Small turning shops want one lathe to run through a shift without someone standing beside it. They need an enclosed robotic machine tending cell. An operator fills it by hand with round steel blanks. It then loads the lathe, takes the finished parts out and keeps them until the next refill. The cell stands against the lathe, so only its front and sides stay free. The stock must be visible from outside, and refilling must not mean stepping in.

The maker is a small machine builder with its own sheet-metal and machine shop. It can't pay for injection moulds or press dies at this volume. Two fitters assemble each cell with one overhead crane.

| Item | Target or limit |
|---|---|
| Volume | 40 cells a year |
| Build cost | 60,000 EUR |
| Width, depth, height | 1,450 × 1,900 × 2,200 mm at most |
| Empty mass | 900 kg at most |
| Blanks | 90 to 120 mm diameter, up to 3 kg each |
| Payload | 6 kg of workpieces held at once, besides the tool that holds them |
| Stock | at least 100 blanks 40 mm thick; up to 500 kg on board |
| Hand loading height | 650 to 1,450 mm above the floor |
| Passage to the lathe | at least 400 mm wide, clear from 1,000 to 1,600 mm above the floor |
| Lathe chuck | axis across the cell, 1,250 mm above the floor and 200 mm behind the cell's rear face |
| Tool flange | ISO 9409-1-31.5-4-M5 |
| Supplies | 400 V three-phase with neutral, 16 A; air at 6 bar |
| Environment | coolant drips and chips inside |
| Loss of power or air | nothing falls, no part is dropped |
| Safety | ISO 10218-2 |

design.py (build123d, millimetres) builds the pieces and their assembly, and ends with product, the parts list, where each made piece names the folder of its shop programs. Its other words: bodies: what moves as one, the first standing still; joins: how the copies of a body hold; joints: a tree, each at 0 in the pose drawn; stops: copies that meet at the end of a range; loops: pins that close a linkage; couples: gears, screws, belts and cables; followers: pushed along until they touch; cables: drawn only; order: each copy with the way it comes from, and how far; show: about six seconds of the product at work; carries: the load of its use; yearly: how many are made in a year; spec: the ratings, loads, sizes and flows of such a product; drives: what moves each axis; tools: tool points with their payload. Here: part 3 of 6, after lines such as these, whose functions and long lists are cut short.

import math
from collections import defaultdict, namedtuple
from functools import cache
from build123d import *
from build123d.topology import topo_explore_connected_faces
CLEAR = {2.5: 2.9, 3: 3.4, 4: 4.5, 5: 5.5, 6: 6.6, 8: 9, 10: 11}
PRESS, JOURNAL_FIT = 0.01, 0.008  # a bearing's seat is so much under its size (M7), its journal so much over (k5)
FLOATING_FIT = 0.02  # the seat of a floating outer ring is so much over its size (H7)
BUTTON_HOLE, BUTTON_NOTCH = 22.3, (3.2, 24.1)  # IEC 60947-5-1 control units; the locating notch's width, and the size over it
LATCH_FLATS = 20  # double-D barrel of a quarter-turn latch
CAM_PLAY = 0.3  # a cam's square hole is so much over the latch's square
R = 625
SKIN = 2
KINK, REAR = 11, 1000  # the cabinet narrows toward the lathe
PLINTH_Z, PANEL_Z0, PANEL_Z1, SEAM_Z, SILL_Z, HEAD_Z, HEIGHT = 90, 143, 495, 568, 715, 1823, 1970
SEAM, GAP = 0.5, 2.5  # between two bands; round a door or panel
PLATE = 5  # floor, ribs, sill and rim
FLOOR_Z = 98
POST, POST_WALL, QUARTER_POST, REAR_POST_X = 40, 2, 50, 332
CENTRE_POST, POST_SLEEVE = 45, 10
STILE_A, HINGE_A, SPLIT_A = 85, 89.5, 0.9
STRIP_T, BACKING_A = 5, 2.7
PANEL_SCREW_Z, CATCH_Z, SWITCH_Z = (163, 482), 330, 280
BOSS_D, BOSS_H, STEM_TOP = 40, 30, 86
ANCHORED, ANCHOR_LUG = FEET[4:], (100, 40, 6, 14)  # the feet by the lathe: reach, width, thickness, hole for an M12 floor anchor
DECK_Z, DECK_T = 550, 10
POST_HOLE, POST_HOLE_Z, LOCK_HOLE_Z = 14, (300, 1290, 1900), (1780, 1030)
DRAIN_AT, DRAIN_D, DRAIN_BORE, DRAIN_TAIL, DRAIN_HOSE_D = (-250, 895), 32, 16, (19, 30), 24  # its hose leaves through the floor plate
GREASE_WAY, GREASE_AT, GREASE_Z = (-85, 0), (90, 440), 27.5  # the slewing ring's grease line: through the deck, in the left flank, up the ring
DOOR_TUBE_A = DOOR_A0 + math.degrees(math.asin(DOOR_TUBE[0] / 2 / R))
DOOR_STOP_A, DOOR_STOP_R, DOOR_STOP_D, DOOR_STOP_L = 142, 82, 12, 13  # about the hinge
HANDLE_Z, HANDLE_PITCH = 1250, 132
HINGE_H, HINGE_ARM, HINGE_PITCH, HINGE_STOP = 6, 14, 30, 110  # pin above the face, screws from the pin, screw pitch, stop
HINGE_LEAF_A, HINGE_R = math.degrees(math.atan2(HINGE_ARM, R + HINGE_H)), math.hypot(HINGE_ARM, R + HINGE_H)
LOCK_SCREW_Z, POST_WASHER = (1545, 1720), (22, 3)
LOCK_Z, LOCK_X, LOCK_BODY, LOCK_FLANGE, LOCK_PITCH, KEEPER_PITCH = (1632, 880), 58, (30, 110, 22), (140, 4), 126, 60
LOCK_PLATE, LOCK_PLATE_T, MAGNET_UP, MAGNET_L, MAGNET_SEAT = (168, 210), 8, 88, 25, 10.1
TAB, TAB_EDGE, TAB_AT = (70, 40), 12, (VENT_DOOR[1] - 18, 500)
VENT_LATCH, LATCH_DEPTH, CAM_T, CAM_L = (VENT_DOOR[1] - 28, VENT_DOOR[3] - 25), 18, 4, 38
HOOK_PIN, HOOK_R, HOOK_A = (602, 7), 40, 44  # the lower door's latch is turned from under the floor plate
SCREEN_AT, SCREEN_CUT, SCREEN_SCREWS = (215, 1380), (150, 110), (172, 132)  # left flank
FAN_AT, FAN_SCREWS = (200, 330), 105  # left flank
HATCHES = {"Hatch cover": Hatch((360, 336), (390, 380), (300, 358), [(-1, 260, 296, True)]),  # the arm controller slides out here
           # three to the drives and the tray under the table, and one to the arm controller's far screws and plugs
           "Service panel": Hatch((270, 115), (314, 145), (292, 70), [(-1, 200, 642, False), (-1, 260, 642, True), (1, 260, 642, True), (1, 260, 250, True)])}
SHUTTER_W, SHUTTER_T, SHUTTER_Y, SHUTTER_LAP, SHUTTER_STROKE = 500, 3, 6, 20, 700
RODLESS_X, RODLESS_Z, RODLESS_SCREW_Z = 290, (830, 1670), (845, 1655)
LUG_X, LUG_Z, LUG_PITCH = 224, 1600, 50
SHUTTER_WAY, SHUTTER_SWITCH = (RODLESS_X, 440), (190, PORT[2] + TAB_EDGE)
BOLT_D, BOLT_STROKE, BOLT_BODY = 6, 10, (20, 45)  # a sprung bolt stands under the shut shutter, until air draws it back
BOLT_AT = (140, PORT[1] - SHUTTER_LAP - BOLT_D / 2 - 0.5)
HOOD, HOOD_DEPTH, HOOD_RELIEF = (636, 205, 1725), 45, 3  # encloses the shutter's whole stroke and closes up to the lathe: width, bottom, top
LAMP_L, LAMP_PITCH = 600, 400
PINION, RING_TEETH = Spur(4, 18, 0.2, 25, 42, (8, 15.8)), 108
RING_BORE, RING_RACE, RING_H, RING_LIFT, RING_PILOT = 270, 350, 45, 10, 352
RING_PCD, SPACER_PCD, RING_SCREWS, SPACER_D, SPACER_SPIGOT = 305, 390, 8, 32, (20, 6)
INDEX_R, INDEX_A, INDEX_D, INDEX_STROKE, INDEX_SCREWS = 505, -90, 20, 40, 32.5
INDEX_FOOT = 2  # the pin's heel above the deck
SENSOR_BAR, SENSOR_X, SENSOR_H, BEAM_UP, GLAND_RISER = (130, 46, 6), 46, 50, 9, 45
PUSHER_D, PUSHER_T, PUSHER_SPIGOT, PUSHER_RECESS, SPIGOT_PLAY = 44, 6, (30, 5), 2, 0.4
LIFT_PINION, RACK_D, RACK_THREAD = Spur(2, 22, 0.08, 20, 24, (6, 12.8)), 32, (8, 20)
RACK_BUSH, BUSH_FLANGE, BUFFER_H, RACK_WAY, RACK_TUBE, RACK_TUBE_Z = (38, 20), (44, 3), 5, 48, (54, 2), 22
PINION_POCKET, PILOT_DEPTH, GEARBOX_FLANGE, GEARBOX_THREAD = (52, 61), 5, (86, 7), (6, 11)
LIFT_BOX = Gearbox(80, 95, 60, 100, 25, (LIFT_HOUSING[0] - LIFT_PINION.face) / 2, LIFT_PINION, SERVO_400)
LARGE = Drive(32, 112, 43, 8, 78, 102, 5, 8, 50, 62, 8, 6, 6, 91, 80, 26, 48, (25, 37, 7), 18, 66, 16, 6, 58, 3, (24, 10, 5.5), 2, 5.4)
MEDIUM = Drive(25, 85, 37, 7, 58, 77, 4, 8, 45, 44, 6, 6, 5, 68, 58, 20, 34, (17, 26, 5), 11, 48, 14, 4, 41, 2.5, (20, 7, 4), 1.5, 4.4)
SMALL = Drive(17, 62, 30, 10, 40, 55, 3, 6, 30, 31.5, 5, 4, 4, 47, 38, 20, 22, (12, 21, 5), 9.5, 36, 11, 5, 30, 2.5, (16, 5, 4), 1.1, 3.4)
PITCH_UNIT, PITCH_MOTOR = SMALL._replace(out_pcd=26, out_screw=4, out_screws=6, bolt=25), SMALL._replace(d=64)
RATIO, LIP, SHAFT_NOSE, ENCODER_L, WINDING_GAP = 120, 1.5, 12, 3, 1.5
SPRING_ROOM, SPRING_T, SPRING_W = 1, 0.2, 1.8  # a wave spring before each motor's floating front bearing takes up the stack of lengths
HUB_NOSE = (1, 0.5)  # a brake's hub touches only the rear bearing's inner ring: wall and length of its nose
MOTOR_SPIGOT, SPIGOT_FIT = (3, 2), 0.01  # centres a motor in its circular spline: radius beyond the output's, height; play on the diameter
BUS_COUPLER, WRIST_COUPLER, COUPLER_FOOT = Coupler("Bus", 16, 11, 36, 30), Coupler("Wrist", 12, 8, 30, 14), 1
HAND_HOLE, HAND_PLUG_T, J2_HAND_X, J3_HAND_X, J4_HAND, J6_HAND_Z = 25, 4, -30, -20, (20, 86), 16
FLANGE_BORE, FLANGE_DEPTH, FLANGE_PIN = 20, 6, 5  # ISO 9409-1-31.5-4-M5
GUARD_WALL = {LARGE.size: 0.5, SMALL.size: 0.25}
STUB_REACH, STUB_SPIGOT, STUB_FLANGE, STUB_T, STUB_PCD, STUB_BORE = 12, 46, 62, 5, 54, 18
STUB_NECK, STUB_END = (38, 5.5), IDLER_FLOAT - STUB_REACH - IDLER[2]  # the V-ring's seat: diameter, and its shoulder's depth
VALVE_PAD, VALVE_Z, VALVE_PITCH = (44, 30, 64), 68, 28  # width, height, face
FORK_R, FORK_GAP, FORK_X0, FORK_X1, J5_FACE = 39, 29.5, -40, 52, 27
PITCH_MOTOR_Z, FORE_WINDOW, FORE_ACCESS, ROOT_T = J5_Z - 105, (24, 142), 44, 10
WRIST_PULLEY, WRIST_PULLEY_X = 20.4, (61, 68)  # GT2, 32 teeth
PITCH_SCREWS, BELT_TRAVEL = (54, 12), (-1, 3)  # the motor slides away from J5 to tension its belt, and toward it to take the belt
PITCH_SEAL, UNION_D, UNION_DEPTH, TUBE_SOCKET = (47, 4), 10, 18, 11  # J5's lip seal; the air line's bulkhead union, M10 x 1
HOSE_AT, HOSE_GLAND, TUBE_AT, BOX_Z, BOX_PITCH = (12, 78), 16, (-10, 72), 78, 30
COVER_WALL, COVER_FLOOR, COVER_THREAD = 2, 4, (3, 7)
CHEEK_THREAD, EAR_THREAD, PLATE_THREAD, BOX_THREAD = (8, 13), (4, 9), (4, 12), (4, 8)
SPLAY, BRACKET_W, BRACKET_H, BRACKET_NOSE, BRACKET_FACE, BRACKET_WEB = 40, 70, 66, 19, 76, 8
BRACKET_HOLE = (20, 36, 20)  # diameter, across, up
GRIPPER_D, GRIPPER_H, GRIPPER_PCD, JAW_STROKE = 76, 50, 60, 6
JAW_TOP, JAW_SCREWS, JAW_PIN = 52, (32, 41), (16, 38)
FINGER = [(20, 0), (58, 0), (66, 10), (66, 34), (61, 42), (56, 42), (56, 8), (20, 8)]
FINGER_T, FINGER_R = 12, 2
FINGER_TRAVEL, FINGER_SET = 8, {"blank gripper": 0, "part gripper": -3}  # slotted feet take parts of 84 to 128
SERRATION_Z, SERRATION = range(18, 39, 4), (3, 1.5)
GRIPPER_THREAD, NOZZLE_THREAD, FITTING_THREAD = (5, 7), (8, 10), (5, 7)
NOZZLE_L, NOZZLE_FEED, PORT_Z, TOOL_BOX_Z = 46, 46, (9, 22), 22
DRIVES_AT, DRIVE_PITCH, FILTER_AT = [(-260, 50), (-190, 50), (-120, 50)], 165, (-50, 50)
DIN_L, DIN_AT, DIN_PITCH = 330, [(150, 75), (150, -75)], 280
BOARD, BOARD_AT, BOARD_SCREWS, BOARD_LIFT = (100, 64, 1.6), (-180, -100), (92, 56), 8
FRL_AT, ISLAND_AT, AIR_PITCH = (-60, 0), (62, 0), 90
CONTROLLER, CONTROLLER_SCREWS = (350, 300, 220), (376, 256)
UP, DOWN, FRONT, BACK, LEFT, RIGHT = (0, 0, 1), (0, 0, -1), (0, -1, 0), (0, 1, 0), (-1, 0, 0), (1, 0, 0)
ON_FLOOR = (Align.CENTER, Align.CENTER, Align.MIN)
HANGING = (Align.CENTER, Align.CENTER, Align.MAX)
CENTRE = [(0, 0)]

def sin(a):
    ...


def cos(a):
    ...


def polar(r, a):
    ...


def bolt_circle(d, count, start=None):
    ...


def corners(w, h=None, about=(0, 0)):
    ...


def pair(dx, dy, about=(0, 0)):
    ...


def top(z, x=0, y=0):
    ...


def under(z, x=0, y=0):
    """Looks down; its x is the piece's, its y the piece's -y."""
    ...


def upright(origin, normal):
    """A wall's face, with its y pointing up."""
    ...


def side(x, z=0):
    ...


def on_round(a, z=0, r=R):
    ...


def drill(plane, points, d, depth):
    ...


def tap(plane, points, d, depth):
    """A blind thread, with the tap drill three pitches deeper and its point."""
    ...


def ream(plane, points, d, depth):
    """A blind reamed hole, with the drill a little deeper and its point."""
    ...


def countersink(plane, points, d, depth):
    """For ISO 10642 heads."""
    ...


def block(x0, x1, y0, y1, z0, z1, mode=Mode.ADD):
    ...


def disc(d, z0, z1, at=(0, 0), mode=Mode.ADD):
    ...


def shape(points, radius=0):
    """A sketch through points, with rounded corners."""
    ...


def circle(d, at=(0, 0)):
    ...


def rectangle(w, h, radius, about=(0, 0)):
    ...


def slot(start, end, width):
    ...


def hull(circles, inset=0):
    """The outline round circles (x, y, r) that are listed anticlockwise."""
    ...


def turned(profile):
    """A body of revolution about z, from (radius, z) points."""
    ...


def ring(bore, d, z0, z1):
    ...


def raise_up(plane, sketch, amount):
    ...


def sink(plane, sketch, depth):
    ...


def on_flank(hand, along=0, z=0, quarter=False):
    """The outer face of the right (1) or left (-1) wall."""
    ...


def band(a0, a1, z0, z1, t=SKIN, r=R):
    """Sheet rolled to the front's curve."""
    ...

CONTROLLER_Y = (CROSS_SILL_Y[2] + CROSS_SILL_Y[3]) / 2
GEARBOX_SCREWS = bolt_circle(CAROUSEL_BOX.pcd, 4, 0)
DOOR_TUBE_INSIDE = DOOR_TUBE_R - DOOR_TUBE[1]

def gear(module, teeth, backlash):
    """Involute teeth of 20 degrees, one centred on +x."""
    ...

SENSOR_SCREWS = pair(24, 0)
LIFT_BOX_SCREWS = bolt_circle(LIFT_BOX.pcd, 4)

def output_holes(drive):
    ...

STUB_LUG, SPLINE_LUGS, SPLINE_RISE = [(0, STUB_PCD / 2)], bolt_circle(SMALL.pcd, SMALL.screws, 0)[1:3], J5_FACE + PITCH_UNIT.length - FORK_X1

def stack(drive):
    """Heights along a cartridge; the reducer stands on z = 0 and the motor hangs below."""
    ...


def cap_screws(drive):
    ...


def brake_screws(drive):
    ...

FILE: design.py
def housing_profile(drive):
    at, seat, stator, flange, can = stack(drive), (drive.bearing[1] + FLOATING_FIT) / 2, drive.stator / 2 + 0.02, drive.d / 2 - 0.04, drive.can / 2
    return [(seat - 2, 0), (flange, 0), (flange, 0.5 - drive.flange), (flange - 0.5, -drive.flange), (can, -drive.flange), (can, at.can_end + 0.5), (can - 0.5, at.can_end),
            (stator + 0.3, at.can_end), (stator, at.can_end + 0.3), (stator, at.stator), (stator - 2, at.stator), (stator - 2, at.wall), (seat + 0.3, at.wall), (seat, at.wall + 0.3), (seat, -LIP), (seat - 2, -LIP)]


def spigot_profile(drive):
    """From the flange's face, round the spigot that enters the circular spline."""
    reach, height = MOTOR_SPIGOT
    inner, outer = drive.out_d / 2 + 0.5, drive.out_d / 2 + reach - SPIGOT_FIT / 2
    return [(inner, 0), (inner, height), (outer - 0.3, height), (outer, height - 0.3), (outer, 0)]


BELT_SLOTS = [[(x, y - travel) for travel in BELT_TRAVEL] for x, y in corners(*PITCH_SCREWS)]


def make_motor_housing(drive):
    end = stack(drive).can_end
    with BuildPart() as part:
        add(turned(housing_profile(drive)))
        if drive is PITCH_MOTOR:
            for ends in BELT_SLOTS:
                sink(top(0), slot(*ends, CLEAR[drive.screw]), drive.flange)
        else:
            add(turned(spigot_profile(drive)))
            drill(top(0), bolt_circle(drive.pcd, drive.screws), CLEAR[drive.screw], drive.flange)
        tap(under(end), cap_screws(drive), drive.small, 6)
    return part.part


def cap_profile(drive):
    """The rear bearing is shut in between this lip and the brake, and takes the wave generator's thrust both ways."""
    at, seat, spigot = stack(drive), (drive.bearing[1] - PRESS) / 2, drive.stator / 2 - 0.01
    face = at.can_end + LIP
    return [(seat + 0.3, at.cap_end), (drive.can / 2, at.cap_end), (drive.can / 2, at.can_end), (spigot, at.can_end), (spigot, face - 0.3), (spigot - 0.3, face),
            (seat - 2, face), (seat - 2, at.can_end), (seat, at.can_end), (seat, at.cap_end + 0.3)]

def make_motor_cap(drive):
    back = under(stack(drive).cap_end)
    with BuildPart() as part:
        add(turned(cap_profile(drive)))
        drill(back, cap_screws(drive), CLEAR[drive.small], 10)
        drill(back, [(x, -y) for x, y in brake_screws(drive)], drive.small, 10)
        drill(back, [(0, drive.brake_pcd / 2)], drive.lead_hole, 10)  # the winding's leads
    return part.part


def rotor_seat(drive):
    return drive.bearing[0] + (3 if drive is LARGE else 2)


def shaft_profile(drive, stock=0):
    """The rotor is bonded on the middle, against the collar."""
    at, journal, seat, bore = stack(drive), (drive.bearing[0] + JOURNAL_FIT) / 2 + stock, rotor_seat(drive) / 2 - 0.02, drive.bore / 2
    front, rear, collar = at.wall - SPRING_ROOM, at.can_end, at.stator - 4
    return [(bore, at.encoder_end), (journal - 0.4, at.encoder_end), (journal, at.encoder_end + 0.4), (journal, rear), (seat, rear), (seat, collar), (seat + 1.5, collar), (seat + 1.5, at.stator),
            (seat, at.stator), (seat, front), (journal, front), (journal, SHAFT_NOSE - 0.4), (journal - 0.4, SHAFT_NOSE), (bore, SHAFT_NOSE)]


def make_rotor_shaft(drive):
    return turned(shaft_profile(drive))


def guard_span(drive):
    return stack(drive).driver_end - 1, drive.length - FLANGE_DEPTH * (drive is SMALL)


def make_cable_guard(drive):
    """Turns with the output, and keeps the cables off the motor's hollow shaft."""
    d = drive.bore - 1
    return ring(d - 2 * GUARD_WALL[drive.size], d, *guard_span(drive))


# ================================================================ tool
def bracket_face(hand):
    """The seat of the upper (1) or lower (-1) gripper; x points away from the nose."""
    down = Vector(0, hand * cos(SPLAY), -sin(SPLAY))
    return Plane(Vector(0, hand * BRACKET_NOSE, BRACKET_H) + down * BRACKET_FACE / 2, x_dir=down, z_dir=(0, hand * sin(SPLAY), cos(SPLAY)))


GRIPPER_SCREWS = bolt_circle(GRIPPER_PCD, 3)


def bracket_section():
    tip = (BRACKET_NOSE + BRACKET_FACE * cos(SPLAY), BRACKET_H - BRACKET_FACE * sin(SPLAY))
    half = [(tip[0] - tip[1] * math.tan(math.radians(SPLAY)), 0), tip, (BRACKET_NOSE, BRACKET_H)]
    return shape(half + [(-u, v) for u, v in half[::-1]])


def make_tool_bracket():
    """Its recess takes the ISO 9409-1-31.5-4-M5 flange."""
    d, y, z = BRACKET_HOLE
    with BuildPart() as part:
        extrude(Plane.YZ * bracket_section(), BRACKET_W / 2, both=True)
        drill(side(BRACKET_W / 2), pair(2 * y, 0, (0, z)), d, BRACKET_W)
        drill(under(0), CENTRE, SMALL.out_d + 0.04, 1)
        drill(top(BRACKET_H), output_holes(SMALL), CLEAR[5], BRACKET_H)
        drill(top(BRACKET_H), output_holes(SMALL), 10, BRACKET_H - BRACKET_WEB - 1)
        ream(under(0), [(SMALL.out_pcd / 2, 0)], FLANGE_PIN - 0.02, 8)
        tap(top(BRACKET_H), CENTRE, *NOZZLE_THREAD)
        drill(top(BRACKET_H), CENTRE, 4, BRACKET_H - NOZZLE_FEED + 4)
        drill(side(-BRACKET_W / 2, NOZZLE_FEED), CENTRE, 4.2, BRACKET_W / 2)  # air for the nozzle
        drill(side(-BRACKET_W / 2, NOZZLE_FEED), CENTRE, *FITTING_THREAD)
        tap(side(BRACKET_W / 2, TOOL_BOX_Z), pair(BOX_PITCH, 0), *BOX_THREAD)
        for hand in (-1, 1):
            tap(bracket_face(hand), GRIPPER_SCREWS, *GRIPPER_THREAD)
    return part.part


FINGER_SLOT = [(JAW_SCREWS[0] - FINGER_TRAVEL, 0), (JAW_SCREWS[1] + FINGER_TRAVEL, 0)]


def finger_outline():
    (width, depth), face = SERRATION, FINGER[-2][0]
    with BuildSketch() as sketch:
        add(shape(FINGER, FINGER_R))
        with Locations(*[(face, z) for z in SERRATION_Z]):
            add(shape([(0, -width / 2), (depth, 0), (0, width / 2)]), mode=Mode.SUBTRACT)
    return sketch.sketch


def make_finger():
    with BuildPart() as part:
        extrude(Plane.XZ * finger_outline(), FINGER_T / 2, both=True)
        sink(top(FINGER[-1][1]), slot(*FINGER_SLOT, CLEAR[4]), FINGER[-1][1])
    return part.part


# ================================================================ bought parts
def hexagon(across_flats):
    return shape(bolt_circle(across_flats / cos(30), 6, 0))


KEY = {2.5: 2, 3: 2.5, 4: 3, 5: 4, 6: 5, 8: 6, 10: 8}


def screw(head, d, length, key, height):
    with BuildPart() as part:
        add(turned([(0, -length), (0.38 * d, -length), (d / 2, 0.12 * d - length), *head, (0, height)]))
        sink(top(height), hexagon(key), 0.45 * d)
    return part.part


def make_cap_screw(d, length):
    r = {2.5: 4.5, 3: 5.5, 4: 7, 5: 8.5, 6: 10, 8: 13, 10: 16}[d] / 2
    return screw([(d / 2, 0), (r, 0), (r, 0.9 * d), (0.9 * r, d)], d, length, KEY[d], d)


def make_button_screw(d, length):
    r, height = {4: 7.6, 5: 9.5, 6: 10.5, 8: 14}[d] / 2, 0.55 * d
    return screw([(d / 2, 0), (r, 0), (r, 0.15 * height), (0.85 * r, 0.55 * height), (0.45 * r, height)], d, length, KEY[d] - 1, height)


def make_countersunk_screw(d, length):
    return screw([(d / 2, -0.62 * d), (1.12 * d, 0)], d, length, KEY[d] - 1, 0)


def make_rod_bolt():
    with BuildPart() as part:
        extrude(hexagon(13), 5.3)
        disc(8, -20, 0)
    return part.part


def make_nut(d, across_flats, height):
    with BuildPart() as part:
        extrude(hexagon(across_flats), height)
        Hole(d / 2)
    return part.part


def make_clinch_nut(d, shank, body):
    return turned([(d / 2, -0.9), (shank / 2, -0.9), (shank / 2, 0), (body / 2, 0), (body / 2, 2), (d / 2, 2)])


def make_dowel(d, length):
    return turned([(0, 0), (d / 2 - 0.5, 0), (d / 2, 0.5), (d / 2, length - 0.5), (d / 2 - 0.5, length), (0, length)])


def raceway(size, play):
    bore, d, width = size
    r, floor = bore / 2 + 0.16 * (d - bore) + play, bore / 2 + 0.12 * (d - bore) + play
    low, high = 0.4 * width + play, 0.6 * width - play
    return [(r, width), (r, high), (floor, high), (floor, low), (r, low), (r, 0)]


def make_inner_ring(size):
    bore, _, width = size
    return turned([(bore / 2, 0), (bore / 2, width), *raceway(size, 0)])


def make_outer_ring(size):
    _, d, width = size
    return turned([(d / 2, 0), (d / 2, width), *raceway(size, 0.05)])


def make_foot_pad():
    return turned([(0, 0), (41, 0), (42.5, 2), (42.5, 13), (40, 16), (0, 16)])


def make_anchor_pad():
    reach, width, t, hole = ANCHOR_LUG
    with BuildPart() as part:
        add(make_foot_pad())
        extrude(slot((0, 0), (reach, 0), width), t)
        drill(top(t), [(reach, 0)], hole, t)
    return part.part


def make_foot_stem():
    with BuildPart() as part:
        add(turned([(0, 16), (38, 16), (36, 19), (14, 24), (10, 26), (10, STEM_TOP), (0, STEM_TOP)]))
        raise_up(top(24), hexagon(24), 11)
    return part.part


HINGE_W, HINGE_L, HINGE_T, KNUCKLE_D, KNUCKLE_L, HINGE_PIN, HEEL = 22, 52, 4, 11, 22, 5, 8


def hinge_leaf(hand):
    """The pin is the z axis; the leaf lies on y = HINGE_H."""
    with BuildPart() as part:
        block(*sorted((hand * 5.8, hand * HINGE_W)), HINGE_H - HINGE_T, HINGE_H, -HINGE_L / 2, HINGE_L / 2)
        countersink(upright((hand * HINGE_ARM, HINGE_H - HINGE_T, 0), FRONT), pair(0, HINGE_PITCH), 5, HINGE_T)
    return part.part


def make_fixed_leaf():
    with BuildPart() as part:
        add(hinge_leaf(1))
        for z0, z1 in ((-HINGE_L / 2, -KNUCKLE_L / 2), (KNUCKLE_L / 2, HINGE_L / 2)):
            disc(KNUCKLE_D, z0, z1)
            block(0, 6, HINGE_H - HINGE_T, 5, z0, z1)
        block(0, HEEL + 2, -HINGE_H, HINGE_H, -5.5, 5.5, Mode.SUBTRACT)
        disc(HINGE_PIN, -HINGE_L / 2 - 2, HINGE_L / 2 + 2)
    return part.part


def make_swinging_leaf():
    z0, z1 = -KNUCKLE_L / 2, KNUCKLE_L / 2 - 0.1
    with BuildPart() as part:
        add(hinge_leaf(-1))
        disc(KNUCKLE_D, z0, z1)
        block(-6, 0, HINGE_H - HINGE_T, 5, z0, z1)
        with Locations(Rot(0, 0, -HINGE_STOP)):
            block(0, HEEL, 0, HINGE_H, -5, 5)  # the heel lands on the wall
        Hole(HINGE_PIN / 2 + 0.04)
    return part.part


def make_handle():
    half = HANDLE_PITCH / 2
    with BuildPart() as part:
        with BuildSketch(Plane.YZ) as bow:
            Polygon((-half - 12, 0), (12 - half, 0), (12 - half, 34), (half - 12, 34), (half - 12, 0), (half + 12, 0), (half + 12, 52), (-half - 12, 52), align=None)
            fillet(bow.vertices().group_by(Axis.Y)[-1], 22)
            fillet([v for v in bow.vertices() if abs(v.Y - 34) < 0.1], 10)
        extrude(amount=14, both=True)
        fillet([e for e in part.edges() if abs(abs(e.center().X) - 14) < 0.1 and e.center().Z > 1], 6)
        raise_up(top(0), slot(*pair(0, HANDLE_PITCH + 34), 26), 5)
        drill(under(0), pair(0, HANDLE_PITCH), 8, 16)
    return part.part


def make_post_washer():
    side_length, t = POST_WASHER
    with BuildPart() as part:
        extrude(rectangle(side_length, side_length, 1), t)
        Hole(CLEAR[6] / 2)
    return part.part


DOOR_SWITCH_L = 70


def make_door_switch():
    """Its face is z = 0."""
    return turned([(0, 0), (6, 0), (6, -DOOR_SWITCH_L), (0, -DOOR_SWITCH_L)])


LOCK_FACE = CENTRE_POST - R + LOCK_PLATE_T - LOCK_BODY[2]


def make_guard_lock():
    (width, height, depth), (length, t) = LOCK_BODY, LOCK_FLANGE
    with BuildPart() as part:
        extrude(rectangle(width, height, 3), depth)
        raise_up(under(0), rectangle(width, length, 3), t)
        drill(top(0), pair(0, LOCK_PITCH), CLEAR[5], t)
    return part.part


KEEPER_WEB = 2


def make_lock_keeper():
    """Lies on the door's tube at z = 0, and meets the lock square."""
    rise = -polar(DOOR_TUBE_INSIDE, DOOR_TUBE_A)[1] + LOCK_FACE
    slope = math.tan(math.radians(DOOR_TUBE_A))
    with BuildPart() as part:
        extrude(Plane.XZ * shape([(-10, 0), (10, 0), (10, rise / cos(DOOR_TUBE_A) + 10 * slope), (-10, rise / cos(DOOR_TUBE_A) - 10 * slope)]), 40, both=True)
        drill(top(20), pair(0, KEEPER_PITCH), CLEAR[4], 20)
        drill(top(20), pair(0, KEEPER_PITCH), 8.5, 20 - KEEPER_WEB)
    return part.part


def make_magnet():
    return turned([(0, 0), (5, 0), (5, MAGNET_L), (0, MAGNET_L)])


def make_door_ejector():
    """Its nose is z = 0, pressed in by the shut door."""
    return turned([(0, 0), (5, 0), (5, -45), (0, -45)])


def panel_unit(head, d=22, depth=42):
    """A control or fitting that a nut holds in a wall; the wall's face is z = 0."""
    return turned([(0, -depth), (d / 2, -depth), (d / 2, head[0][1]), *head, (0, head[-1][1])])


LATCH_CORE, LATCH_SQUARE, LATCH_KEY_Z, LATCH_SEAL = 12, 8, (-16, -11), (15, -6, -4)


def make_latch_body():
    """A quadrant in its bore stops the core."""
    with BuildPart() as quadrant:
        disc(18.6, LATCH_KEY_Z[0] - 0.05, LATCH_KEY_Z[1] + 0.05)
        block(-2, 10, -2, 10, -LATCH_DEPTH, 0, Mode.INTERSECT)
    with BuildPart() as part:
        add(panel_unit([(14, 0), (14, 2), (12, 4)], depth=LATCH_DEPTH))
        Hole(LATCH_CORE / 2 + 0.03)
        add(quadrant.part, mode=Mode.SUBTRACT)
        disc(*LATCH_SEAL, mode=Mode.SUBTRACT)
        for y in (LATCH_FLATS / 2, -LATCH_FLATS / 2 - 2):
            block(-11, 11, y, y + 2, -LATCH_DEPTH, 0, Mode.SUBTRACT)
    return part.part


def make_latch_core():
    """Wing knob and lock cylinder."""
    half, end = LATCH_SQUARE / 2, -LATCH_DEPTH - CAM_T
    with BuildPart() as part:
        disc(LATCH_CORE, -LATCH_DEPTH - 0.05, 5)
        disc(20, 4.05, 7)
        raise_up(top(5), slot((0, -12), (0, 12), 8), 11)
        block(-0.8, 0.8, -4, 4, 10, 16, Mode.SUBTRACT)
        block(0, 9, -2, 2, *LATCH_KEY_Z)
        block(-half, half, -half, half, end + 0.3, -LATCH_DEPTH)
        drill(under(end), CENTRE, 6, 11)
    return part.part


def make_latch_seal():
    """Squeezed on the core, it keeps the latch where it is turned."""
    return ring(LATCH_CORE - 0.4, *LATCH_SEAL)


def latch_hub(turn, reach):
    """A cam's foot on the core's square; its arm leaves at an angle from +y."""
    half, z0, z1 = (LATCH_SQUARE + CAM_PLAY) / 2, -LATCH_DEPTH - CAM_T, -LATCH_DEPTH - 0.05
    disc(18, z0, z1)
    with Locations(Rot(0, 0, turn)):
        block(-7, 7, 0, reach, z0, z1)
    block(-half, half, -half, half, z0, z1, Mode.SUBTRACT)


def make_latch_cam():
    """Cranked, to lie behind the wall."""
    with BuildPart() as part:
        latch_hub(0, 22)
        block(-7, 7, 18, 22, -LATCH_DEPTH - CAM_T, -SKIN - 0.05)
        block(-7, 7, 18, CAM_L, -SKIN - CAM_T, -SKIN - 0.05)
    return part.part


def make_latch_hook():
    """Reaches up over the lower door's rib, and round the pin on it."""
    inner, turn = HOOK_R + DOOR_STOP_D / 2 + 0.1, -22
    low = FLOOR_Z - PLATE - (PANEL_Z0 + GAP + PLATE + 3)
    with BuildPart() as part:
        latch_hub(turn, 16)
        with Locations(Rot(0, 0, turn)):
            block(-7, 7, 12, 16, low - CAM_T, -LATCH_DEPTH - 0.05)
            block(-4, 4, 12, inner + 3, low - CAM_T, low)
        add(band(175 + turn, 188, low - CAM_T, low, 6, inner + 6))
    return part.part


COLLAR_T = 7


def make_stop_button():
    return panel_unit([(14, COLLAR_T), (14, 15), (10, 16), (10, 22), (17, 25), (17.5, 32), (14, 36), (8, 37)])


def make_stop_collar():
    return turned([(BUTTON_HOLE / 2, 0), (24, 0), (23, COLLAR_T), (BUTTON_HOLE / 2, COLLAR_T)])


def make_reset_button():
    return panel_unit([(19, 0), (19, 7), (16, 11), (8, 12)])


def make_main_switch():
    width, over = BUTTON_NOTCH
    with BuildPart() as part:
        add(panel_unit([(32, 0), (32, 6), (22, 8), (21, 18)], depth=70))
        block(-6, 6, -21, 21, 18, 34)
        block(0.1 - width / 2, width / 2 - 0.1, 0, over - BUTTON_HOLE / 2 - 0.3, 0.1 - SKIN, 0)  # locating lug
    return part.part


def bulkhead(bore, depth, height):
    with BuildPart() as part:
        add(panel_unit([(11.5, 0), (11.5, height - 3), (9, height)], 20, depth))
        extrude(hexagon(25), 6)
        if bore:
            Hole(bore / 2)
    return part.part


def make_mains_gland():
    return bulkhead(12.5, 12, 28)


def make_grommet():
    with BuildPart() as part:
        add(turned([(5.8, 2), (9, 2), (9, 0), (POST_HOLE / 2, 0), (POST_HOLE / 2, -POST_WALL), (8, -POST_WALL), (7.2, -POST_WALL - 1.5), (5.8, -POST_WALL - 1.5)]))
    return part.part


def make_cable_bush():
    return turned([(5.8, 1.5), (9, 1.5), (9, 0), (POST_HOLE / 2 + 0.02, 0), (POST_HOLE / 2 + 0.02, 1 - 2 * PLATE), (POST_HOLE / 2 - 0.4, -2 * PLATE), (5.8, -2 * PLATE)])


def make_post_sleeve():
    return ring(6.4, POST_SLEEVE, 0, CENTRE_POST - POST_WALL)


def make_hood_spacer():
    return ring(5.3, 10, 0, HOOD_DEPTH - SKIN)


def make_drain_nipple():
    d, length = DRAIN_TAIL
    with BuildPart() as part:
        add(panel_unit([(d / 2, 0), (d / 2, length)], DRAIN_D, DECK_T - 1))
        extrude(hexagon(36), 6)
        Hole(DRAIN_BORE / 2)
    return part.part


def make_drain_strainer():
    """Keeps the chips in the tray; it is lifted out through the service panel beside it."""
    r = DRAIN_BORE / 2 - 0.2
    with BuildPart() as part:
        add(turned([(r - 0.6, -8), (r, -8), (r, 0), (25, 0), (25, 10), (18, 18), (0, 18), (0, 17), (17.5, 17), (24, 9.6), (24, 0.6), (r - 0.6, 0.6)]))
        with PolarLocations(0, 18):
            block(20, 26, -1, 1, 0, 14, Mode.SUBTRACT)
    return part.part


def make_grease_nipple():
    """DIN 71412 cone on a bulkhead union."""
    with BuildPart() as part:
        add(bulkhead(0, 22, 10))
        add(turned([(0, 10), (2.2, 10), (2.2, 13), (3.25, 15), (2.3, 18), (0, 18)]))
        drill(under(-22), CENTRE, 6.2, 14)
    return part.part


def make_grease_fitting():
    with BuildPart() as part:
        add(panel_unit([(6, 0), (6, 16)], 8, 7))
        drill(top(16), CENTRE, 6.2, 13)
        Hole(2)
    return part.part


def make_gland_riser():
    with BuildPart() as part:
        add(panel_unit([(8, 0), (8, GLAND_RISER)], 12, SENSOR_BAR[2]))
        Hole(4)
        drill(top(GLAND_RISER), CENTRE, 12, 10)
    return part.part


def make_earth_lug():
    with BuildPart() as part:
        Cylinder(6, 1, align=ON_FLOOR)
        block(-2.5, 2.5, -20, 0, 0, 1)
        block(-2.5, 2.5, -20, -10, 0, 5)
        Hole(3.2)
    return part.part


def make_air_inlet():
    return bulkhead(8.5, 22, 16)


def make_arm_socket():
    return bulkhead(0, 10, 34)


def make_gland(d, across_flats, height, bore):
    neck, cap = 0.4 * across_flats, 0.56 * across_flats
    with BuildPart() as part:
        add(panel_unit([(neck, 3.5), (neck, 5.5), (cap, 5.5), (cap, height - 5), (neck, height)], d, 8))
        extrude(hexagon(across_flats), 3.5)
        Hole(bore / 2)
    return part.part


def make_air_fitting():
    with BuildPart() as part:
        add(panel_unit([(5, 0), (5, 12), (4, 12), (4, 14), (5, 14), (5, 15)], 5, 4))
        drill(top(15), CENTRE, 4.2, 11)
        Hole(1.2)
    return part.part


def make_air_union():
    """A push-in collet at each end; the inner tube is plugged in through the opening for J5's motor."""
    with BuildPart() as part:
        add(panel_unit([(5, 0), (5, 12), (4, 12), (4, 14), (5, 14), (5, 15)], UNION_D, UNION_DEPTH - 3))
        extrude(hexagon(12), 4)
        disc(7, -UNION_DEPTH, 0)
        disc(8.5, -UNION_DEPTH, 1 - UNION_DEPTH)
        for end in (top(15), under(-UNION_DEPTH)):
            drill(end, CENTRE, 4.2, TUBE_SOCKET)
        Hole(1.5)
    return part.part


def make_touch_panel():
    with BuildPart() as part:
        extrude(rectangle(190, 150, 6), 10)
        raise_up(under(0), rectangle(SCREEN_CUT[0] - 2, SCREEN_CUT[1] - 2, 3), 38)
        sink(top(10), rectangle(154, 96, 0), 1)
        drill(under(0), corners(*SCREEN_SCREWS), 4, 8)
    return part.part


def make_fan():
    with BuildPart() as part:
        extrude(rectangle(120, 120, 5), 38)
        Hole(57)
        disc(48, 0, 36)
        with PolarLocations(0, 4):
            block(0, 58, -3, 3, 0, 4)
        with PolarLocations(39, 7):
            with Locations(Pos(0, 0, 20) * Rot(35, 0, 0)):
                Box(33, 28, 1.5)
        drill(top(38), corners(FAN_SCREWS), 4, 38)
    return part.part


LAMP_DROP = 28


def make_lamp():
    with BuildPart() as part:
        extrude(Plane.YZ * rectangle(30, 34, 12, (0, -LAMP_DROP - 17)), LAMP_L / 2, both=True)
        for at in pair(LAMP_PITCH, 0):
            disc(16, -LAMP_DROP - 6, 0, at)
        drill(top(0), pair(LAMP_PITCH, 0), 5, 12)
    return part.part


def make_rodless_cylinder():
    """On the rear wall, seen from behind; its carriage runs in the slot toward +x."""
    z0, z1 = RODLESS_Z
    with BuildPart() as part:
        block(-15, 15, z0, z1, 0, 30)
        travel = (LUG_Z - SHUTTER_STROKE - 40, LUG_Z + 40)
        block(-8, 8, *travel, 7, 23, Mode.SUBTRACT)
        block(0, 15, *travel, 12, 18, Mode.SUBTRACT)
        drill(top(30), [(0, z) for z in RODLESS_SCREW_Z], CLEAR[5], 30)
    return part.part


def make_rodless_carriage():
    reach, floor = RODLESS_X - LUG_X, SHUTTER_Y + SHUTTER_T
    with BuildPart() as part:
        block(-7.95, 7.95, -40, 40, 7.05, 22.95)
        block(0, 16, -40, 40, 12.05, 17.95)
        block(15.1, 23, -40, 40, 4, 28)
        block(23, reach + 10, -40, 40, 18, 28)  # bridges the guide
        block(reach - 10, reach + 10, -40, 40, floor, 18)
        drill(top(floor + 9), pair(0, LUG_PITCH, (reach, 0)), 5, 9)
    return part.part


BOLT_NOSE, BOLT_PISTON = STRIP_T + SKIN, (16, -13, -8)


def make_bolt_cylinder():
    """Its shoulder is z = 0."""
    (d, length), (bore, z0, z1) = BOLT_BODY, BOLT_PISTON
    with BuildPart() as part:
        disc(d, -length, 0)
        raise_up(under(0), hexagon(d + 2), 6)
        disc(12, 0, BOLT_NOSE)
        disc(bore, z0 - BOLT_STROKE, z1, mode=Mode.SUBTRACT)
        disc(BOLT_D + 0.06, z1, BOLT_NOSE, mode=Mode.SUBTRACT)
    return part.part


def make_bolt_pin():
    (bore, z0, z1), r, tip = BOLT_PISTON, BOLT_D / 2, BOLT_NOSE + SHUTTER_Y + SHUTTER_T + 3
    return turned([(0, z0), (bore / 2 - 0.03, z0), (bore / 2 - 0.03, z1), (r, z1), (r, tip - 1), (r - 1, tip), (0, tip)])


GREASE_PORT = upright((-RING_BORE / 2, 0, GREASE_Z), RIGHT)
RACE = (20.5, 34.5, 6)  # the balls' track: from, to, depth


def make_slewing_inner():
    z0, z1, depth = RACE
    r = RING_RACE / 2
    with BuildPart() as part:
        add(turned([(RING_BORE / 2, 0), (r, 0), (r, z0), (r + depth, z0), (r + depth, z1), (r, z1), (r, RING_H), (RING_BORE / 2, RING_H)]))
        drill(top(RING_H), bolt_circle(RING_PCD, RING_SCREWS), CLEAR[10], RING_H)
        drill(GREASE_PORT.offset(1), CENTRE, 14, 1)
        drill(GREASE_PORT, CENTRE, 8, 9)
    return part.part


def make_slewing_outer():
    z0, z1, depth = RACE
    with BuildPart() as part:
        raise_up(top(RING_LIFT), gear(PINION.module, RING_TEETH, PINION.backlash), RING_H)
        disc(RING_RACE + 0.1, 0, 2 * RING_H, mode=Mode.SUBTRACT)
        disc(RING_RACE + 2 * depth + 0.1, z0 - 0.05, z1, mode=Mode.SUBTRACT)
        drill(top(RING_LIFT + RING_H), CENTRE, RING_PILOT, 5)
        drill(top(RING_LIFT + RING_H), bolt_circle(SPACER_PCD, RING_SCREWS), 10, 24)
    return part.part


def keyed(d, z0, z1, mode=Mode.ADD):
    """A DIN 6885 key, or its keyway, toward +x."""
    half, top_play = (round(0.32 * d) / 2, 0.2) if mode == Mode.SUBTRACT else (round(0.32 * d) / 2 - 0.02, 0)
    block(0, d / 2 + 0.12 * d + top_play, -half, half, z0, z1, mode)


def make_servo_stator(servo):
    with BuildPart() as part:
        raise_up(under(0), rectangle(servo.frame, servo.frame, 4), servo.length - 28)
        drill(under(1 - servo.length), bolt_circle(servo.pcd + 4, 4), 2 * servo.screw + 5, servo.length - 9)
        drill(top(0), bolt_circle(servo.pcd, 4), CLEAR[servo.screw], 10)
        disc(servo.frame - 14, -servo.length, 28 - servo.length)
        block(-12, 12, servo.frame / 2 - 8, servo.frame / 2 + 8, 30 - servo.length, 60 - servo.length)
        disc(servo.pilot, 0, 3)
        disc(servo.shaft + 0.06, -20, 3, mode=Mode.SUBTRACT)
        disc(servo.frame / 2 + 1, 40 - servo.length, -20, mode=Mode.SUBTRACT)
    return part.part


def make_servo_rotor(servo):
    with BuildPart() as part:
        disc(servo.frame / 2, 40.05 - servo.length, -20.05)
        disc(servo.shaft, -21, servo.reach)
        keyed(servo.shaft, servo.reach - 16, servo.reach)
    return part.part


def gearbox_mid(box):
    return box.servo.reach + 5 - box.length


def shaft_end(box):
    return box.reach + box.pinion.face - 1


def make_gearbox_case(box):
    middle, back = gearbox_mid(box), -box.length
    with BuildPart() as part:
        disc(box.d, back, 0)
        disc(box.pilot, 0, 4)
        if box is LIFT_BOX:
            width, t = GEARBOX_FLANGE
            raise_up(under(0), rectangle(width, width, 4), t)
            drill(top(0), LIFT_BOX_SCREWS, CLEAR[6], t)
        else:
            drill(top(0), GEARBOX_SCREWS, 8, 16)
        disc(box.shoulder + 0.06, -30, 4, mode=Mode.SUBTRACT)
        disc(61, middle, -30, mode=Mode.SUBTRACT)
        disc(44.1, back + 8, middle, mode=Mode.SUBTRACT)
        disc(34.1, back, middle, mode=Mode.SUBTRACT)
        disc(box.servo.pilot + 0.04, back, back + 4, mode=Mode.SUBTRACT)
        drill(under(back), bolt_circle(box.servo.pcd, 4), box.servo.screw, 15)
    return part.part


def make_gearbox_output(box):
    end = shaft_end(box)
    with BuildPart() as part:
        disc(60, gearbox_mid(box) + 0.05, -30.05)
        disc(box.shoulder, -31, box.reach)
        disc(box.pinion.bore - 0.04, 0, end)
        keyed(box.pinion.bore, box.reach + 2, end)
        drill(top(end), CENTRE, 8, 20)
    return part.part


def make_gearbox_input(box):
    middle, back = gearbox_mid(box), -box.length
    with BuildPart() as part:
        disc(44, back + 8.05, middle - 0.05)
        disc(34, back + 5, middle - 1)
        disc(box.servo.shaft, back, middle - 3, mode=Mode.SUBTRACT)
        keyed(box.servo.shaft, back, middle - 3, Mode.SUBTRACT)
    return part.part


WASHER_T = 3


def make_end_washer(d):
    return ring(8.4, d, 0, WASHER_T)


INDEX_BODY = 85


def make_index_cylinder():
    with BuildPart() as part:
        raise_up(under(0), rectangle(46, 46, 4), INDEX_BODY)
        disc(32, -22 - INDEX_STROKE, -12, mode=Mode.SUBTRACT)
        disc(12.06, -12, 0, mode=Mode.SUBTRACT)
        drill(top(0), corners(INDEX_SCREWS), 6, 14)
    return part.part


def make_index_piston():
    heel = DECK_T + INDEX_FOOT
    with BuildPart() as part:
        disc(31.94, -22 - INDEX_STROKE, -12 - INDEX_STROKE)
        disc(12, -13 - INDEX_STROKE, heel)
        disc(8, heel, heel + 12)
    return part.part


def make_proximity_switch():
    """Its face is z = 0."""
    return turned([(0, 0), (4, 0), (4, -30), (0, -30)])


def make_stack_sensor():
    with BuildPart() as part:
        extrude(rectangle(36, 40, 3), SENSOR_H)
        raise_up(upright((0, 20, BEAM_UP), BACK), circle(14), 5)
        drill(under(0), SENSOR_SCREWS, 4, 9)
    return part.part


def make_rack_bush():
    (d, length), (flange, t), bore = RACK_BUSH, BUSH_FLANGE, RACK_D + 0.06
    return turned([(bore / 2, 0), (d / 2, 0), (d / 2, length - t), (flange / 2, length - t), (flange / 2, length), (bore / 2, length)])


def make_buffer():
    return ring(RACK_D + 2, PUSHER_D, 0, BUFFER_H)


def make_pulley(d, bore, height, flange):
    """It is pressed on."""
    r = bore / 2 - 0.01
    return turned([(r, 0), (d / 2 + 2, 0), (d / 2 + 2, flange), (d / 2, flange), (d / 2, height - flange), (d / 2 + 2, height - flange), (d / 2 + 2, height), (r, height)])


def make_belt(d0, d1, distance, width, t):
    with BuildPart() as part:
        wheels = [(0, 0, d0 / 2), (0, -distance, d1 / 2)]
        extrude(hull(wheels, -t), width)
        extrude(hull(wheels), width, mode=Mode.SUBTRACT)
    return part.part


def make_spline_ring(drive):
    """Circular spline and outer ring of the crossed roller bearing."""
    r, face = drive.out_d / 2 + 0.05, drive.length - drive.nose
    with BuildPart() as part:
        add(turned([(r, 0), (drive.d / 2, 0), (drive.d / 2, face), (r, face), (r, face - 2.95), (r + 2, face - 2.95), (r + 2, face - 7.05), (r, face - 7.05)]))
        if drive is PITCH_UNIT:
            add(ring(drive.bearing[0] + 0.06, drive.out_d + 1, 0, 0.95))
            drill(under(0), [(x, -y) for x, y in SPLINE_LUGS], *COVER_THREAD)
        else:
            drill(under(0), CENTRE, drive.out_d + 2 * MOTOR_SPIGOT[0], MOTOR_SPIGOT[1] + 0.5)  # the motor's pilot
        drill(top(face), bolt_circle(drive.pcd, drive.screws), CLEAR[drive.screw], face)
    return part.part


def output_depth(drive):
    return 2.2 * drive.out_screw


def make_flexspline(drive):
    """Flexspline, with the inner ring as output flange."""
    r, face, bore = drive.out_d / 2, drive.length - drive.nose, (drive.bore - 0.94) / 2
    with BuildPart() as part:
        add(turned([(r - 1, 1.5), (r, 1.5), (r, face - 7), (r + 2, face - 7), (r + 2, face - 3), (r, face - 3), (r, drive.length - 0.5), (r - 0.5, drive.length),
                    (bore, drive.length), (bore, SHAFT_NOSE + 0.05), (r - 1, SHAFT_NOSE + 0.05)]))
        drill(top(drive.length), output_holes(drive), drive.out_screw, output_depth(drive))
        if drive is SMALL:  # ISO 9409-1-31.5-4-M5
            drill(top(drive.length), CENTRE, FLANGE_BORE, FLANGE_DEPTH)
            drill(top(drive.length), [(drive.out_pcd / 2, 0)], FLANGE_PIN + 0.02, 7)
    return part.part


def make_wave_generator(drive):
    with BuildPart() as part:
        disc(drive.out_d - 2.1, 1, SHAFT_NOSE)
        if drive is PITCH_UNIT:
            disc(drive.bearing[0], J5_FACE + drive.length - WRIST_PULLEY_X[1], 1)
        else:
            Hole(drive.bearing[0] / 2 - 0.01)
    return part.part


def make_stator(drive):
    bore, iron, copper, low = drive.rotor / 2 + 0.5, drive.stator / 2, drive.stator / 2 - 2.5, -drive.stack
    return turned([(bore, 0), (iron, 0), (iron, low + 5), (copper, low + 5), (copper, low), (bore, low)])


def make_rotor(drive):
    return ring(rotor_seat(drive), drive.rotor, 1 - drive.stack, -4)


def chambered(drive, length, z0, z1):
    """A brake's or encoder's body, round the disc that runs from z0 to z1."""
    bore, room = drive.bearing[0] / 2 + 2.5, drive.brake_pcd / 2 - 2.5
    with BuildPart() as part:
        add(turned([(bore, 0), (drive.brake / 2, 0), (drive.brake / 2, -length), (bore, -length), (bore, z0 - 0.2), (room, z0 - 0.2), (room, z1 + 0.2), (bore, z1 + 0.2)]))
        drill(top(0), brake_screws(drive), CLEAR[drive.small], length)
        drill(top(0), [(0, -drive.brake_pcd / 2)], drive.lead_hole + 0.2, length)
    return part.part


def hub_disc(drive, length, z0, z1):
    """Its hub is bonded on the shaft with retaining compound."""
    bore, rim = drive.bearing[0] / 2 + 0.025, drive.brake_pcd / 2 - 3
    return turned([(bore, 0), (bore + 2, 0), (bore + 2, z1), (rim, z1), (rim, z0), (bore + 2, z0), (bore + 2, -length), (bore, -length)])


def make_brake(drive):
    return chambered(drive, drive.brake_l, -4, -2)


def make_brake_disc(drive):
    with BuildPart() as part:
        add(hub_disc(drive, drive.brake_l, -4, -2))
        sink(top(0), circle(drive.brake) - circle(drive.bearing[0] + 2 * HUB_NOSE[0]), HUB_NOSE[1])
    return part.part


def make_encoder(drive):
    return chambered(drive, ENCODER_L, -2.2, -1.2)


def make_encoder_disc(drive):
    return hub_disc(drive, ENCODER_L - 0.3, -2.2, -1.2)

def make_driver(drive):
    """Winding, brake and encoder end on its front; on its back two potted blocks grip the leads of the bus, coming in and going on."""
    width, depth, height = drive.plug
    with BuildPart() as part:
        add(ring(drive.bearing[0] + 5, drive.brake, -drive.driver_l, 0))
        drill(top(0), brake_screws(drive), CLEAR[drive.small], drive.driver_l)
        with Locations(*[(x, y, -drive.driver_l) for x, y in pair(width / 2 + 0.2, 0, (0, -drive.brake_pcd / 2))]):
            Box(width / 2 - 0.2, depth, height, align=HANGING)
        if drive is MEDIUM:
            block(-19, -13, 3, 13, -drive.driver_l - 2.5, -drive.driver_l)  # the wrist's electronic fuse
    return part.part


def make_coupler_socket(coupler):
    """Its leads run along y; it stands on a self-adhesive foot."""
    _, w, h, length, foot = coupler
    with BuildPart() as part:
        block(-w / 2, w / 2, -length / 2, length / 6, COUPLER_FOOT, COUPLER_FOOT + h)
        block(-foot / 2, foot / 2, -10, 5, 0, COUPLER_FOOT)
        block(1 - w / 2, w / 2 - 1, -length / 6, length / 6, COUPLER_FOOT + 1, COUPLER_FOOT + h - 1, Mode.SUBTRACT)
        block(1, 2, -length / 6, length / 6, COUPLER_FOOT + h - 2, COUPLER_FOOT + h)  # key
    return part.part


def make_coupler_plug(coupler):
    _, w, h, length, _ = coupler
    with BuildPart() as part:
        block(1 - w / 2, w / 2 - 1, -length / 6, length / 6, COUPLER_FOOT + 1, COUPLER_FOOT + h - 1)
        block(0.9, 2.1, -length / 6, length / 6, COUPLER_FOOT + h - 2.1, COUPLER_FOOT + h, Mode.SUBTRACT)
        block(-w / 2, w / 2, length / 6, length / 2, COUPLER_FOOT, COUPLER_FOOT + h)
    return part.part


def make_wave_spring(drive):
    d = drive.bearing[1] - 0.4
    step, rise = (d - SPRING_W) / 4, SPRING_ROOM + 0.2 - SPRING_T
    wave = [(k * step + dx, rise * (k % 2 == 0)) for k in range(-3, 4) for dx in (-0.6, 0.6)]
    with BuildPart() as part:
        extrude(Plane.XZ * shape(wave + [(x, z + SPRING_T) for x, z in wave[::-1]]), d, both=True)
        add(ring(d - 2 * SPRING_W, d, -1, 2), mode=Mode.INTERSECT)
    return part.part


def make_v_ring():
    """Stretched over a stub axle's neck; its lip bears on the side of the link, outside the bearing's seat."""
    r, z, lip = STUB_NECK[0] / 2 - 0.5, -STUB_NECK[1], -STUB_REACH - 0.2
    return turned([(r, z), (r + 3.8, z), (r + 3.8, z - 3), (r + 1.6, z - 3.4), (r + 3.6, lip + 0.5), (r + 3, lip), (r, z - 3.6)])


def make_seal(shaft, bore, width=4):
    return turned([(shaft / 2, 0), (shaft / 2 + 1, 0), (shaft / 2 + 1.5, width - 1.2), (bore / 2 - 1, width - 1.2), (bore / 2 - 1, 0), (bore / 2, 0), (bore / 2, width), (shaft / 2 + 0.8, width)])


def make_blanking_plug():
    """Its rim is 1.6 over the cored hole."""
    r = FORE_ACCESS / 2
    return turned([(0, 0), (r - 0.5, 0), (r + 0.8, 3), (r + 0.8, 7), (0, 7)])


def make_hand_plug():
    """Its rim is 0.6 over the hole."""
    r = HAND_HOLE / 2
    return turned([(0, -HAND_PLUG_T), (r - 0.3, -HAND_PLUG_T), (r + 0.3, 1 - HAND_PLUG_T), (r + 0.3, 0), (0, 0)])


def make_axle_liner():
    return ring(STUB_BORE - 2, STUB_BORE + 0.04, STUB_END - 1, STUB_T + 1)


def make_lead_sleeve(drive):
    return ring(drive.lead_hole - 0.8, drive.lead_hole, -10, 0)


VALVE = (58, 42, 50)


def make_valve_block():
    with BuildPart() as part:
        extrude(rectangle(*VALVE[:2], 4), VALVE[2])
        drill(top(VALVE[2]), pair(VALVE_PITCH, 0), CLEAR[4], VALVE[2])
        drill(top(VALVE[2]), pair(VALVE_PITCH, 0), 8.5, VALVE[2] - 8)
    return part.part


def make_junction_box():
    with BuildPart() as part:
        extrude(rectangle(46, 30, 4), 24)
        drill(top(24), pair(BOX_PITCH, 0), CLEAR[4], 24)
        drill(top(24), pair(BOX_PITCH, 0), 8.5, 14)
    return part.part


JAW_W, JAW_Z, JAW_RIB, JAW_R, FIN_T, PISTON_Z = 14, 33, (18, 4), (12, 46), 4, 12
GRIPPER_PORTS = [upright((0, -GRIPPER_D / 2, z), FRONT) for z in PORT_Z]  # to open and to close


def make_gripper_body():
    with BuildPart() as part:
        disc(GRIPPER_D, 0, GRIPPER_H)
        chamfer(part.edges().sort_by(Axis.Z)[-1], 4)
        disc(46, PISTON_Z - JAW_STROKE, PISTON_Z + 6, mode=Mode.SUBTRACT)
        disc(10.06, PISTON_Z, GRIPPER_H, mode=Mode.SUBTRACT)
        with PolarLocations(0, 3):
            block(0, GRIPPER_D, -JAW_W / 2 - 0.03, JAW_W / 2 + 0.03, JAW_Z, GRIPPER_H, Mode.SUBTRACT)
            block(0, GRIPPER_D, -JAW_RIB[0] / 2 - 0.03, JAW_RIB[0] / 2 + 0.03, JAW_Z, JAW_Z + JAW_RIB[1] + 0.06, Mode.SUBTRACT)
            block(0, 22, -FIN_T / 2 - 0.03, FIN_T / 2 + 0.03, JAW_Z - JAW_STROKE - 1, JAW_Z, Mode.SUBTRACT)
        drill(top(GRIPPER_H), GRIPPER_SCREWS, CLEAR[5], GRIPPER_H)
        drill(top(GRIPPER_H), GRIPPER_SCREWS, 9.5, GRIPPER_H - 39.5)
        for port in GRIPPER_PORTS:
            drill(port, CENTRE, 5, 6)
    return part.part


def make_gripper_piston():
    """Three wedge hooks draw the jaws in as it goes down."""
    r, z = JAW_PIN
    with BuildPart() as fin:
        block(0, 21, -FIN_T / 2, FIN_T / 2, JAW_Z, GRIPPER_H - 2)
        sink(upright((0, -FIN_T, 0), FRONT), slot((r + 0.5, z - 0.5), (r - JAW_STROKE - 0.5, z + JAW_STROKE + 0.5), 4.06), 2 * FIN_T)
    with BuildPart() as part:
        disc(45.94, PISTON_Z, PISTON_Z + 6)
        disc(10, PISTON_Z, GRIPPER_H - 2)
        with PolarLocations(0, 3):
            add(fin.part)
    return part.part


def make_gripper_jaw():
    with BuildPart() as part:
        block(*JAW_R, -JAW_W / 2, JAW_W / 2, JAW_Z, JAW_TOP)
        block(*JAW_R, -JAW_RIB[0] / 2, JAW_RIB[0] / 2, JAW_Z, JAW_Z + JAW_RIB[1])
        block(0, 28, -FIN_T / 2 - 0.1, FIN_T / 2 + 0.1, JAW_Z, GRIPPER_H - 1, Mode.SUBTRACT)
        raise_up(upright((0, FIN_T, 0), FRONT), circle(4, JAW_PIN), 2 * FIN_T)
        drill(top(JAW_TOP), [(r, 0) for r in JAW_SCREWS], 4, 10)
    return part.part


def make_nozzle():
    with BuildPart() as part:
        add(panel_unit([(4, 5), (4, NOZZLE_L - 10), (2, NOZZLE_L)], 8, 8))
        extrude(hexagon(11), 5)
        Hole(1)
    return part.part


def lugged(w, h, depth, pitch, fins=0):
    """A unit that two screws hold on a plate."""
    with BuildPart() as part:
        extrude(rectangle(w, h, 2), depth)
        extrude(rectangle(w, pitch + 12, 2), 3)
        drill(top(3), pair(0, pitch), CLEAR[4], 3)
        for k in range(fins):
            block(-w / 2 + 4 + 5 * k, -w / 2 + 7 + 5 * k, -h, h, 8, 40, Mode.SUBTRACT)
    return part.part


DRIVE_BOX, FILTER_BOX, FRL_BOX, ISLAND_BOX = (60, 150, 150), (50, 150, 80), (92, 72, 70), (90, 72, 60)


def make_servo_drive():
    return lugged(*DRIVE_BOX, DRIVE_PITCH, 6)


def make_line_filter():
    return lugged(*FILTER_BOX, DRIVE_PITCH)


def make_air_service_unit():
    with BuildPart() as part:
        add(lugged(*FRL_BOX, AIR_PITCH))
        raise_up(upright((24, -36, 40), FRONT), circle(38), 75)
        for x in (-24, 24):
            raise_up(upright((x, 36, 40), BACK), circle(32), 35)
        disc(30, FRL_BOX[2], FRL_BOX[2] + 12, (24, 0))
    return part.part


def make_valve_island():
    with BuildPart() as part:
        add(lugged(*ISLAND_BOX, AIR_PITCH))
        for x in (-22, 0, 22):
            block(x - 1, x + 1, -50, 50, 30, ISLAND_BOX[2], Mode.SUBTRACT)
    return part.part


def make_din_rail():
    """EN 60715 top-hat rail, 35 x 7.5."""
    half = [(13.5, 0), (13.5, 6.5), (17.5, 6.5), (17.5, 7.5), (12.5, 7.5), (12.5, 1)]
    with BuildPart() as part:
        extrude(Plane.YZ * shape(half + [(-y, z) for y, z in half[::-1]]), DIN_L / 2, both=True)
        drill(top(1), pair(DIN_PITCH, 0), CLEAR[4], 1)
    return part.part


# Rail-mounted units: width, height, depth, rail, places along it
DIN_UNITS = {"Circuit breaker": (54, 85, 72, 0, [-124]), "Supply breaker": (18, 85, 72, 0, [-87]), "Contactor": (45, 80, 92, 0, [-53, -6]), "Drive breaker": (54, 85, 72, 0, [46]),
             "Power supply": (60, 125, 120, 0, [112]), "Neutral block": (20, 60, 48, 0, [154]),
             "PLC": (130, 100, 78, 1, [-70]), "Safety relay": (68, 100, 115, 1, [32]), "Electronic fuse": (36, 90, 100, 1, [87]), "Terminal block": (36, 60, 48, 1, [125])}


def make_din_unit(name):
    """Clips on EN 60715 top-hat rail."""
    w, h, depth = DIN_UNITS[name][:3]
    with BuildPart() as part:
        block(-w / 2, w / 2, -h / 2, h / 2, 5.5, depth - 18)
        block(-w / 2, w / 2, -h / 2 + 16, h / 2 - 16, depth - 18, depth)
        block(-w, w, -17.5, 17.5, 6.5, 7.5, Mode.SUBTRACT)
        block(-w, w, -15.5, 15.5, 5.5, 7.5, Mode.SUBTRACT)
    return part.part


def make_standoff():
    return ring(3, 4.2, 0, BOARD_LIFT)


def make_arm_controller():
    w, depth, h = CONTROLLER
    with BuildPart() as part:
        extrude(rectangle(w, depth, 4), h)
        extrude(rectangle(CONTROLLER_SCREWS[0] + 20, depth, 4), 3)
        drill(top(3), corners(*CONTROLLER_SCREWS), CLEAR[6], 3)
        drill(upright((0, depth / 2, h / 2), BACK), pair(140, 0), 115, 12)
    return part.part


# ================================================================ where each copy stands, and the order of assembly
# All screws of arm, lifts, carousel and hinges go in with threadlocker; those through the glazing go in dry.
# Cartridges, stub axles and the centre pillar's foot are bedded in flange sealant.
PLACES, BODIES, JOINS, JOINTS, COUPLES, LOOPS, STOPS, DRIVES, FOLLOWERS, ORDER = defaultdict(list), defaultdict(list, frame=[]), [], [], [], [], [], [], [], []


def spot(at):
    return at.location if isinstance(at, Plane) else at


def point(at, x=0, y=0, z=0):
    return [round(v, 3) for v in (spot(at) * Pos(x, y, z)).position]


def way(at, direction=UP):
    return [round(v, 6) for v in (spot(at) * Pos(*direction)).position - spot(at).position]


def place(piece, at, body="frame"):
    PLACES[piece].append(spot(at))
    BODIES[body].append(f"{piece}-{len(PLACES[piece])}")
    return BODIES[body][-1]


def put(steps, names, direction, travel, then=()):
    """then: the rest of the way out, where it is not straight."""
    steps.append({"put": names, **({"path": [[travel * v for v in direction], *then]} if then else {"from": list(direction), "travel": travel})})
    return names


def fit(steps, piece, at, body="frame", direction=UP, travel=60, join=None, then=()):
    """One copy, which comes from a direction of its own frame; join: its kind and the copies that it is joined to."""
    name, = put(steps, [place(piece, at, body)], way(at, direction), travel, then)
    if join:
        JOINS.extend([name, other, join[0]] for other in join[1:])
    return name


def fasten(steps, screw_name, face, points, body="frame", travel=None, then=()):
    """Screws on a face."""
    put(steps, [place(screw_name, spot(face) * Pos(*p), body) for p in points], way(face), travel or int(screw_name.rpartition("x")[2]) + 8, then)


def group(steps, name, inner, direction, travel=None):
    """What is built aside goes in along a direction, or along a path of several moves."""
    steps += [{"group": name, "steps": inner}, {"put": ["@" + name], **({"from": list(direction), "travel": travel} if travel else {"path": direction})}]


def joint(name, kind, on, moves, at, direction=UP, limits=None, **more):
    JOINTS.append({"name": name, "type": kind, "on": on, "moves": moves, "at": point(at), "axis": way(at, direction), **({"range": list(limits)} if limits else {}), **more})


def bearing(steps, name, at, bodies, seats, direction=UP):
    """Inner and outer ring, each pressed to its seat if it has one."""
    rings = put(steps, [place(f"{name} {part}", at, body) for part, body in zip(("inner", "outer"), bodies)], way(at, direction), 70)
    JOINS.extend([one, seat, "press"] for one, seat in zip(rings, seats) if seat)
    return rings


FLIP = Rot(180, 0, 0)
HOME = Location()
REAR_FACE = upright((0, REAR, 0), BACK).location


def clinch(steps, face, body, sheet, t=SKIN, nut="Clinch nut"):
    """A self-clinching nut behind a sheet whose outer face is given."""
    fit(steps, nut, spot(face) * Pos(0, 0, -t - 0.02) * FLIP, body, travel=3, join=("press", sheet))


def handed(hand):
    """Turns a flat piece of the right side over for the left."""
    return Rot(0, 90 - 90 * hand, 0)


CATCH_TAB = on_flank(1, *TAB_AT).offset(-SKIN)
SHUTTER_TAB = upright((SHUTTER_SWITCH[0], REAR - SKIN, SHUTTER_SWITCH[1]), BACK)
BOLT_SEAT = upright((BOLT_AT[0], REAR - SKIN - STRIP_T, BOLT_AT[1]), BACK).location
# lower door, vent door and shutter: each switch's face, and how far it stands out of its seat
DOOR_SWITCHES = [(seat.offset(out).location, out) for seat, out in ((on_round(SPLIT_A + HINGE_LEAF_A, SWITCH_Z, R - SKIN - 0.1), -0.9), (CATCH_TAB, -1), (SHUTTER_TAB, SKIN + SHUTTER_Y - 2))]


def hatch_nuts(steps, hand, wall):
    for hatch in HATCHES.values():
        for at in hatch.places:
            if at[0] == hand:
                for p in corners(*hatch.screws):
                    clinch(steps, on_flank(*at).location * Pos(*p), "frame", wall)


def by_hatch(start, aisle):
    """The way out of the bay through the arm controller's hatch, along an aisle at some x."""
    x, y, z = start
    return [[aisle - x, 0, 0], [0, CONTROLLER_Y - y, 300 - z], [-R - aisle, 0, 0]]
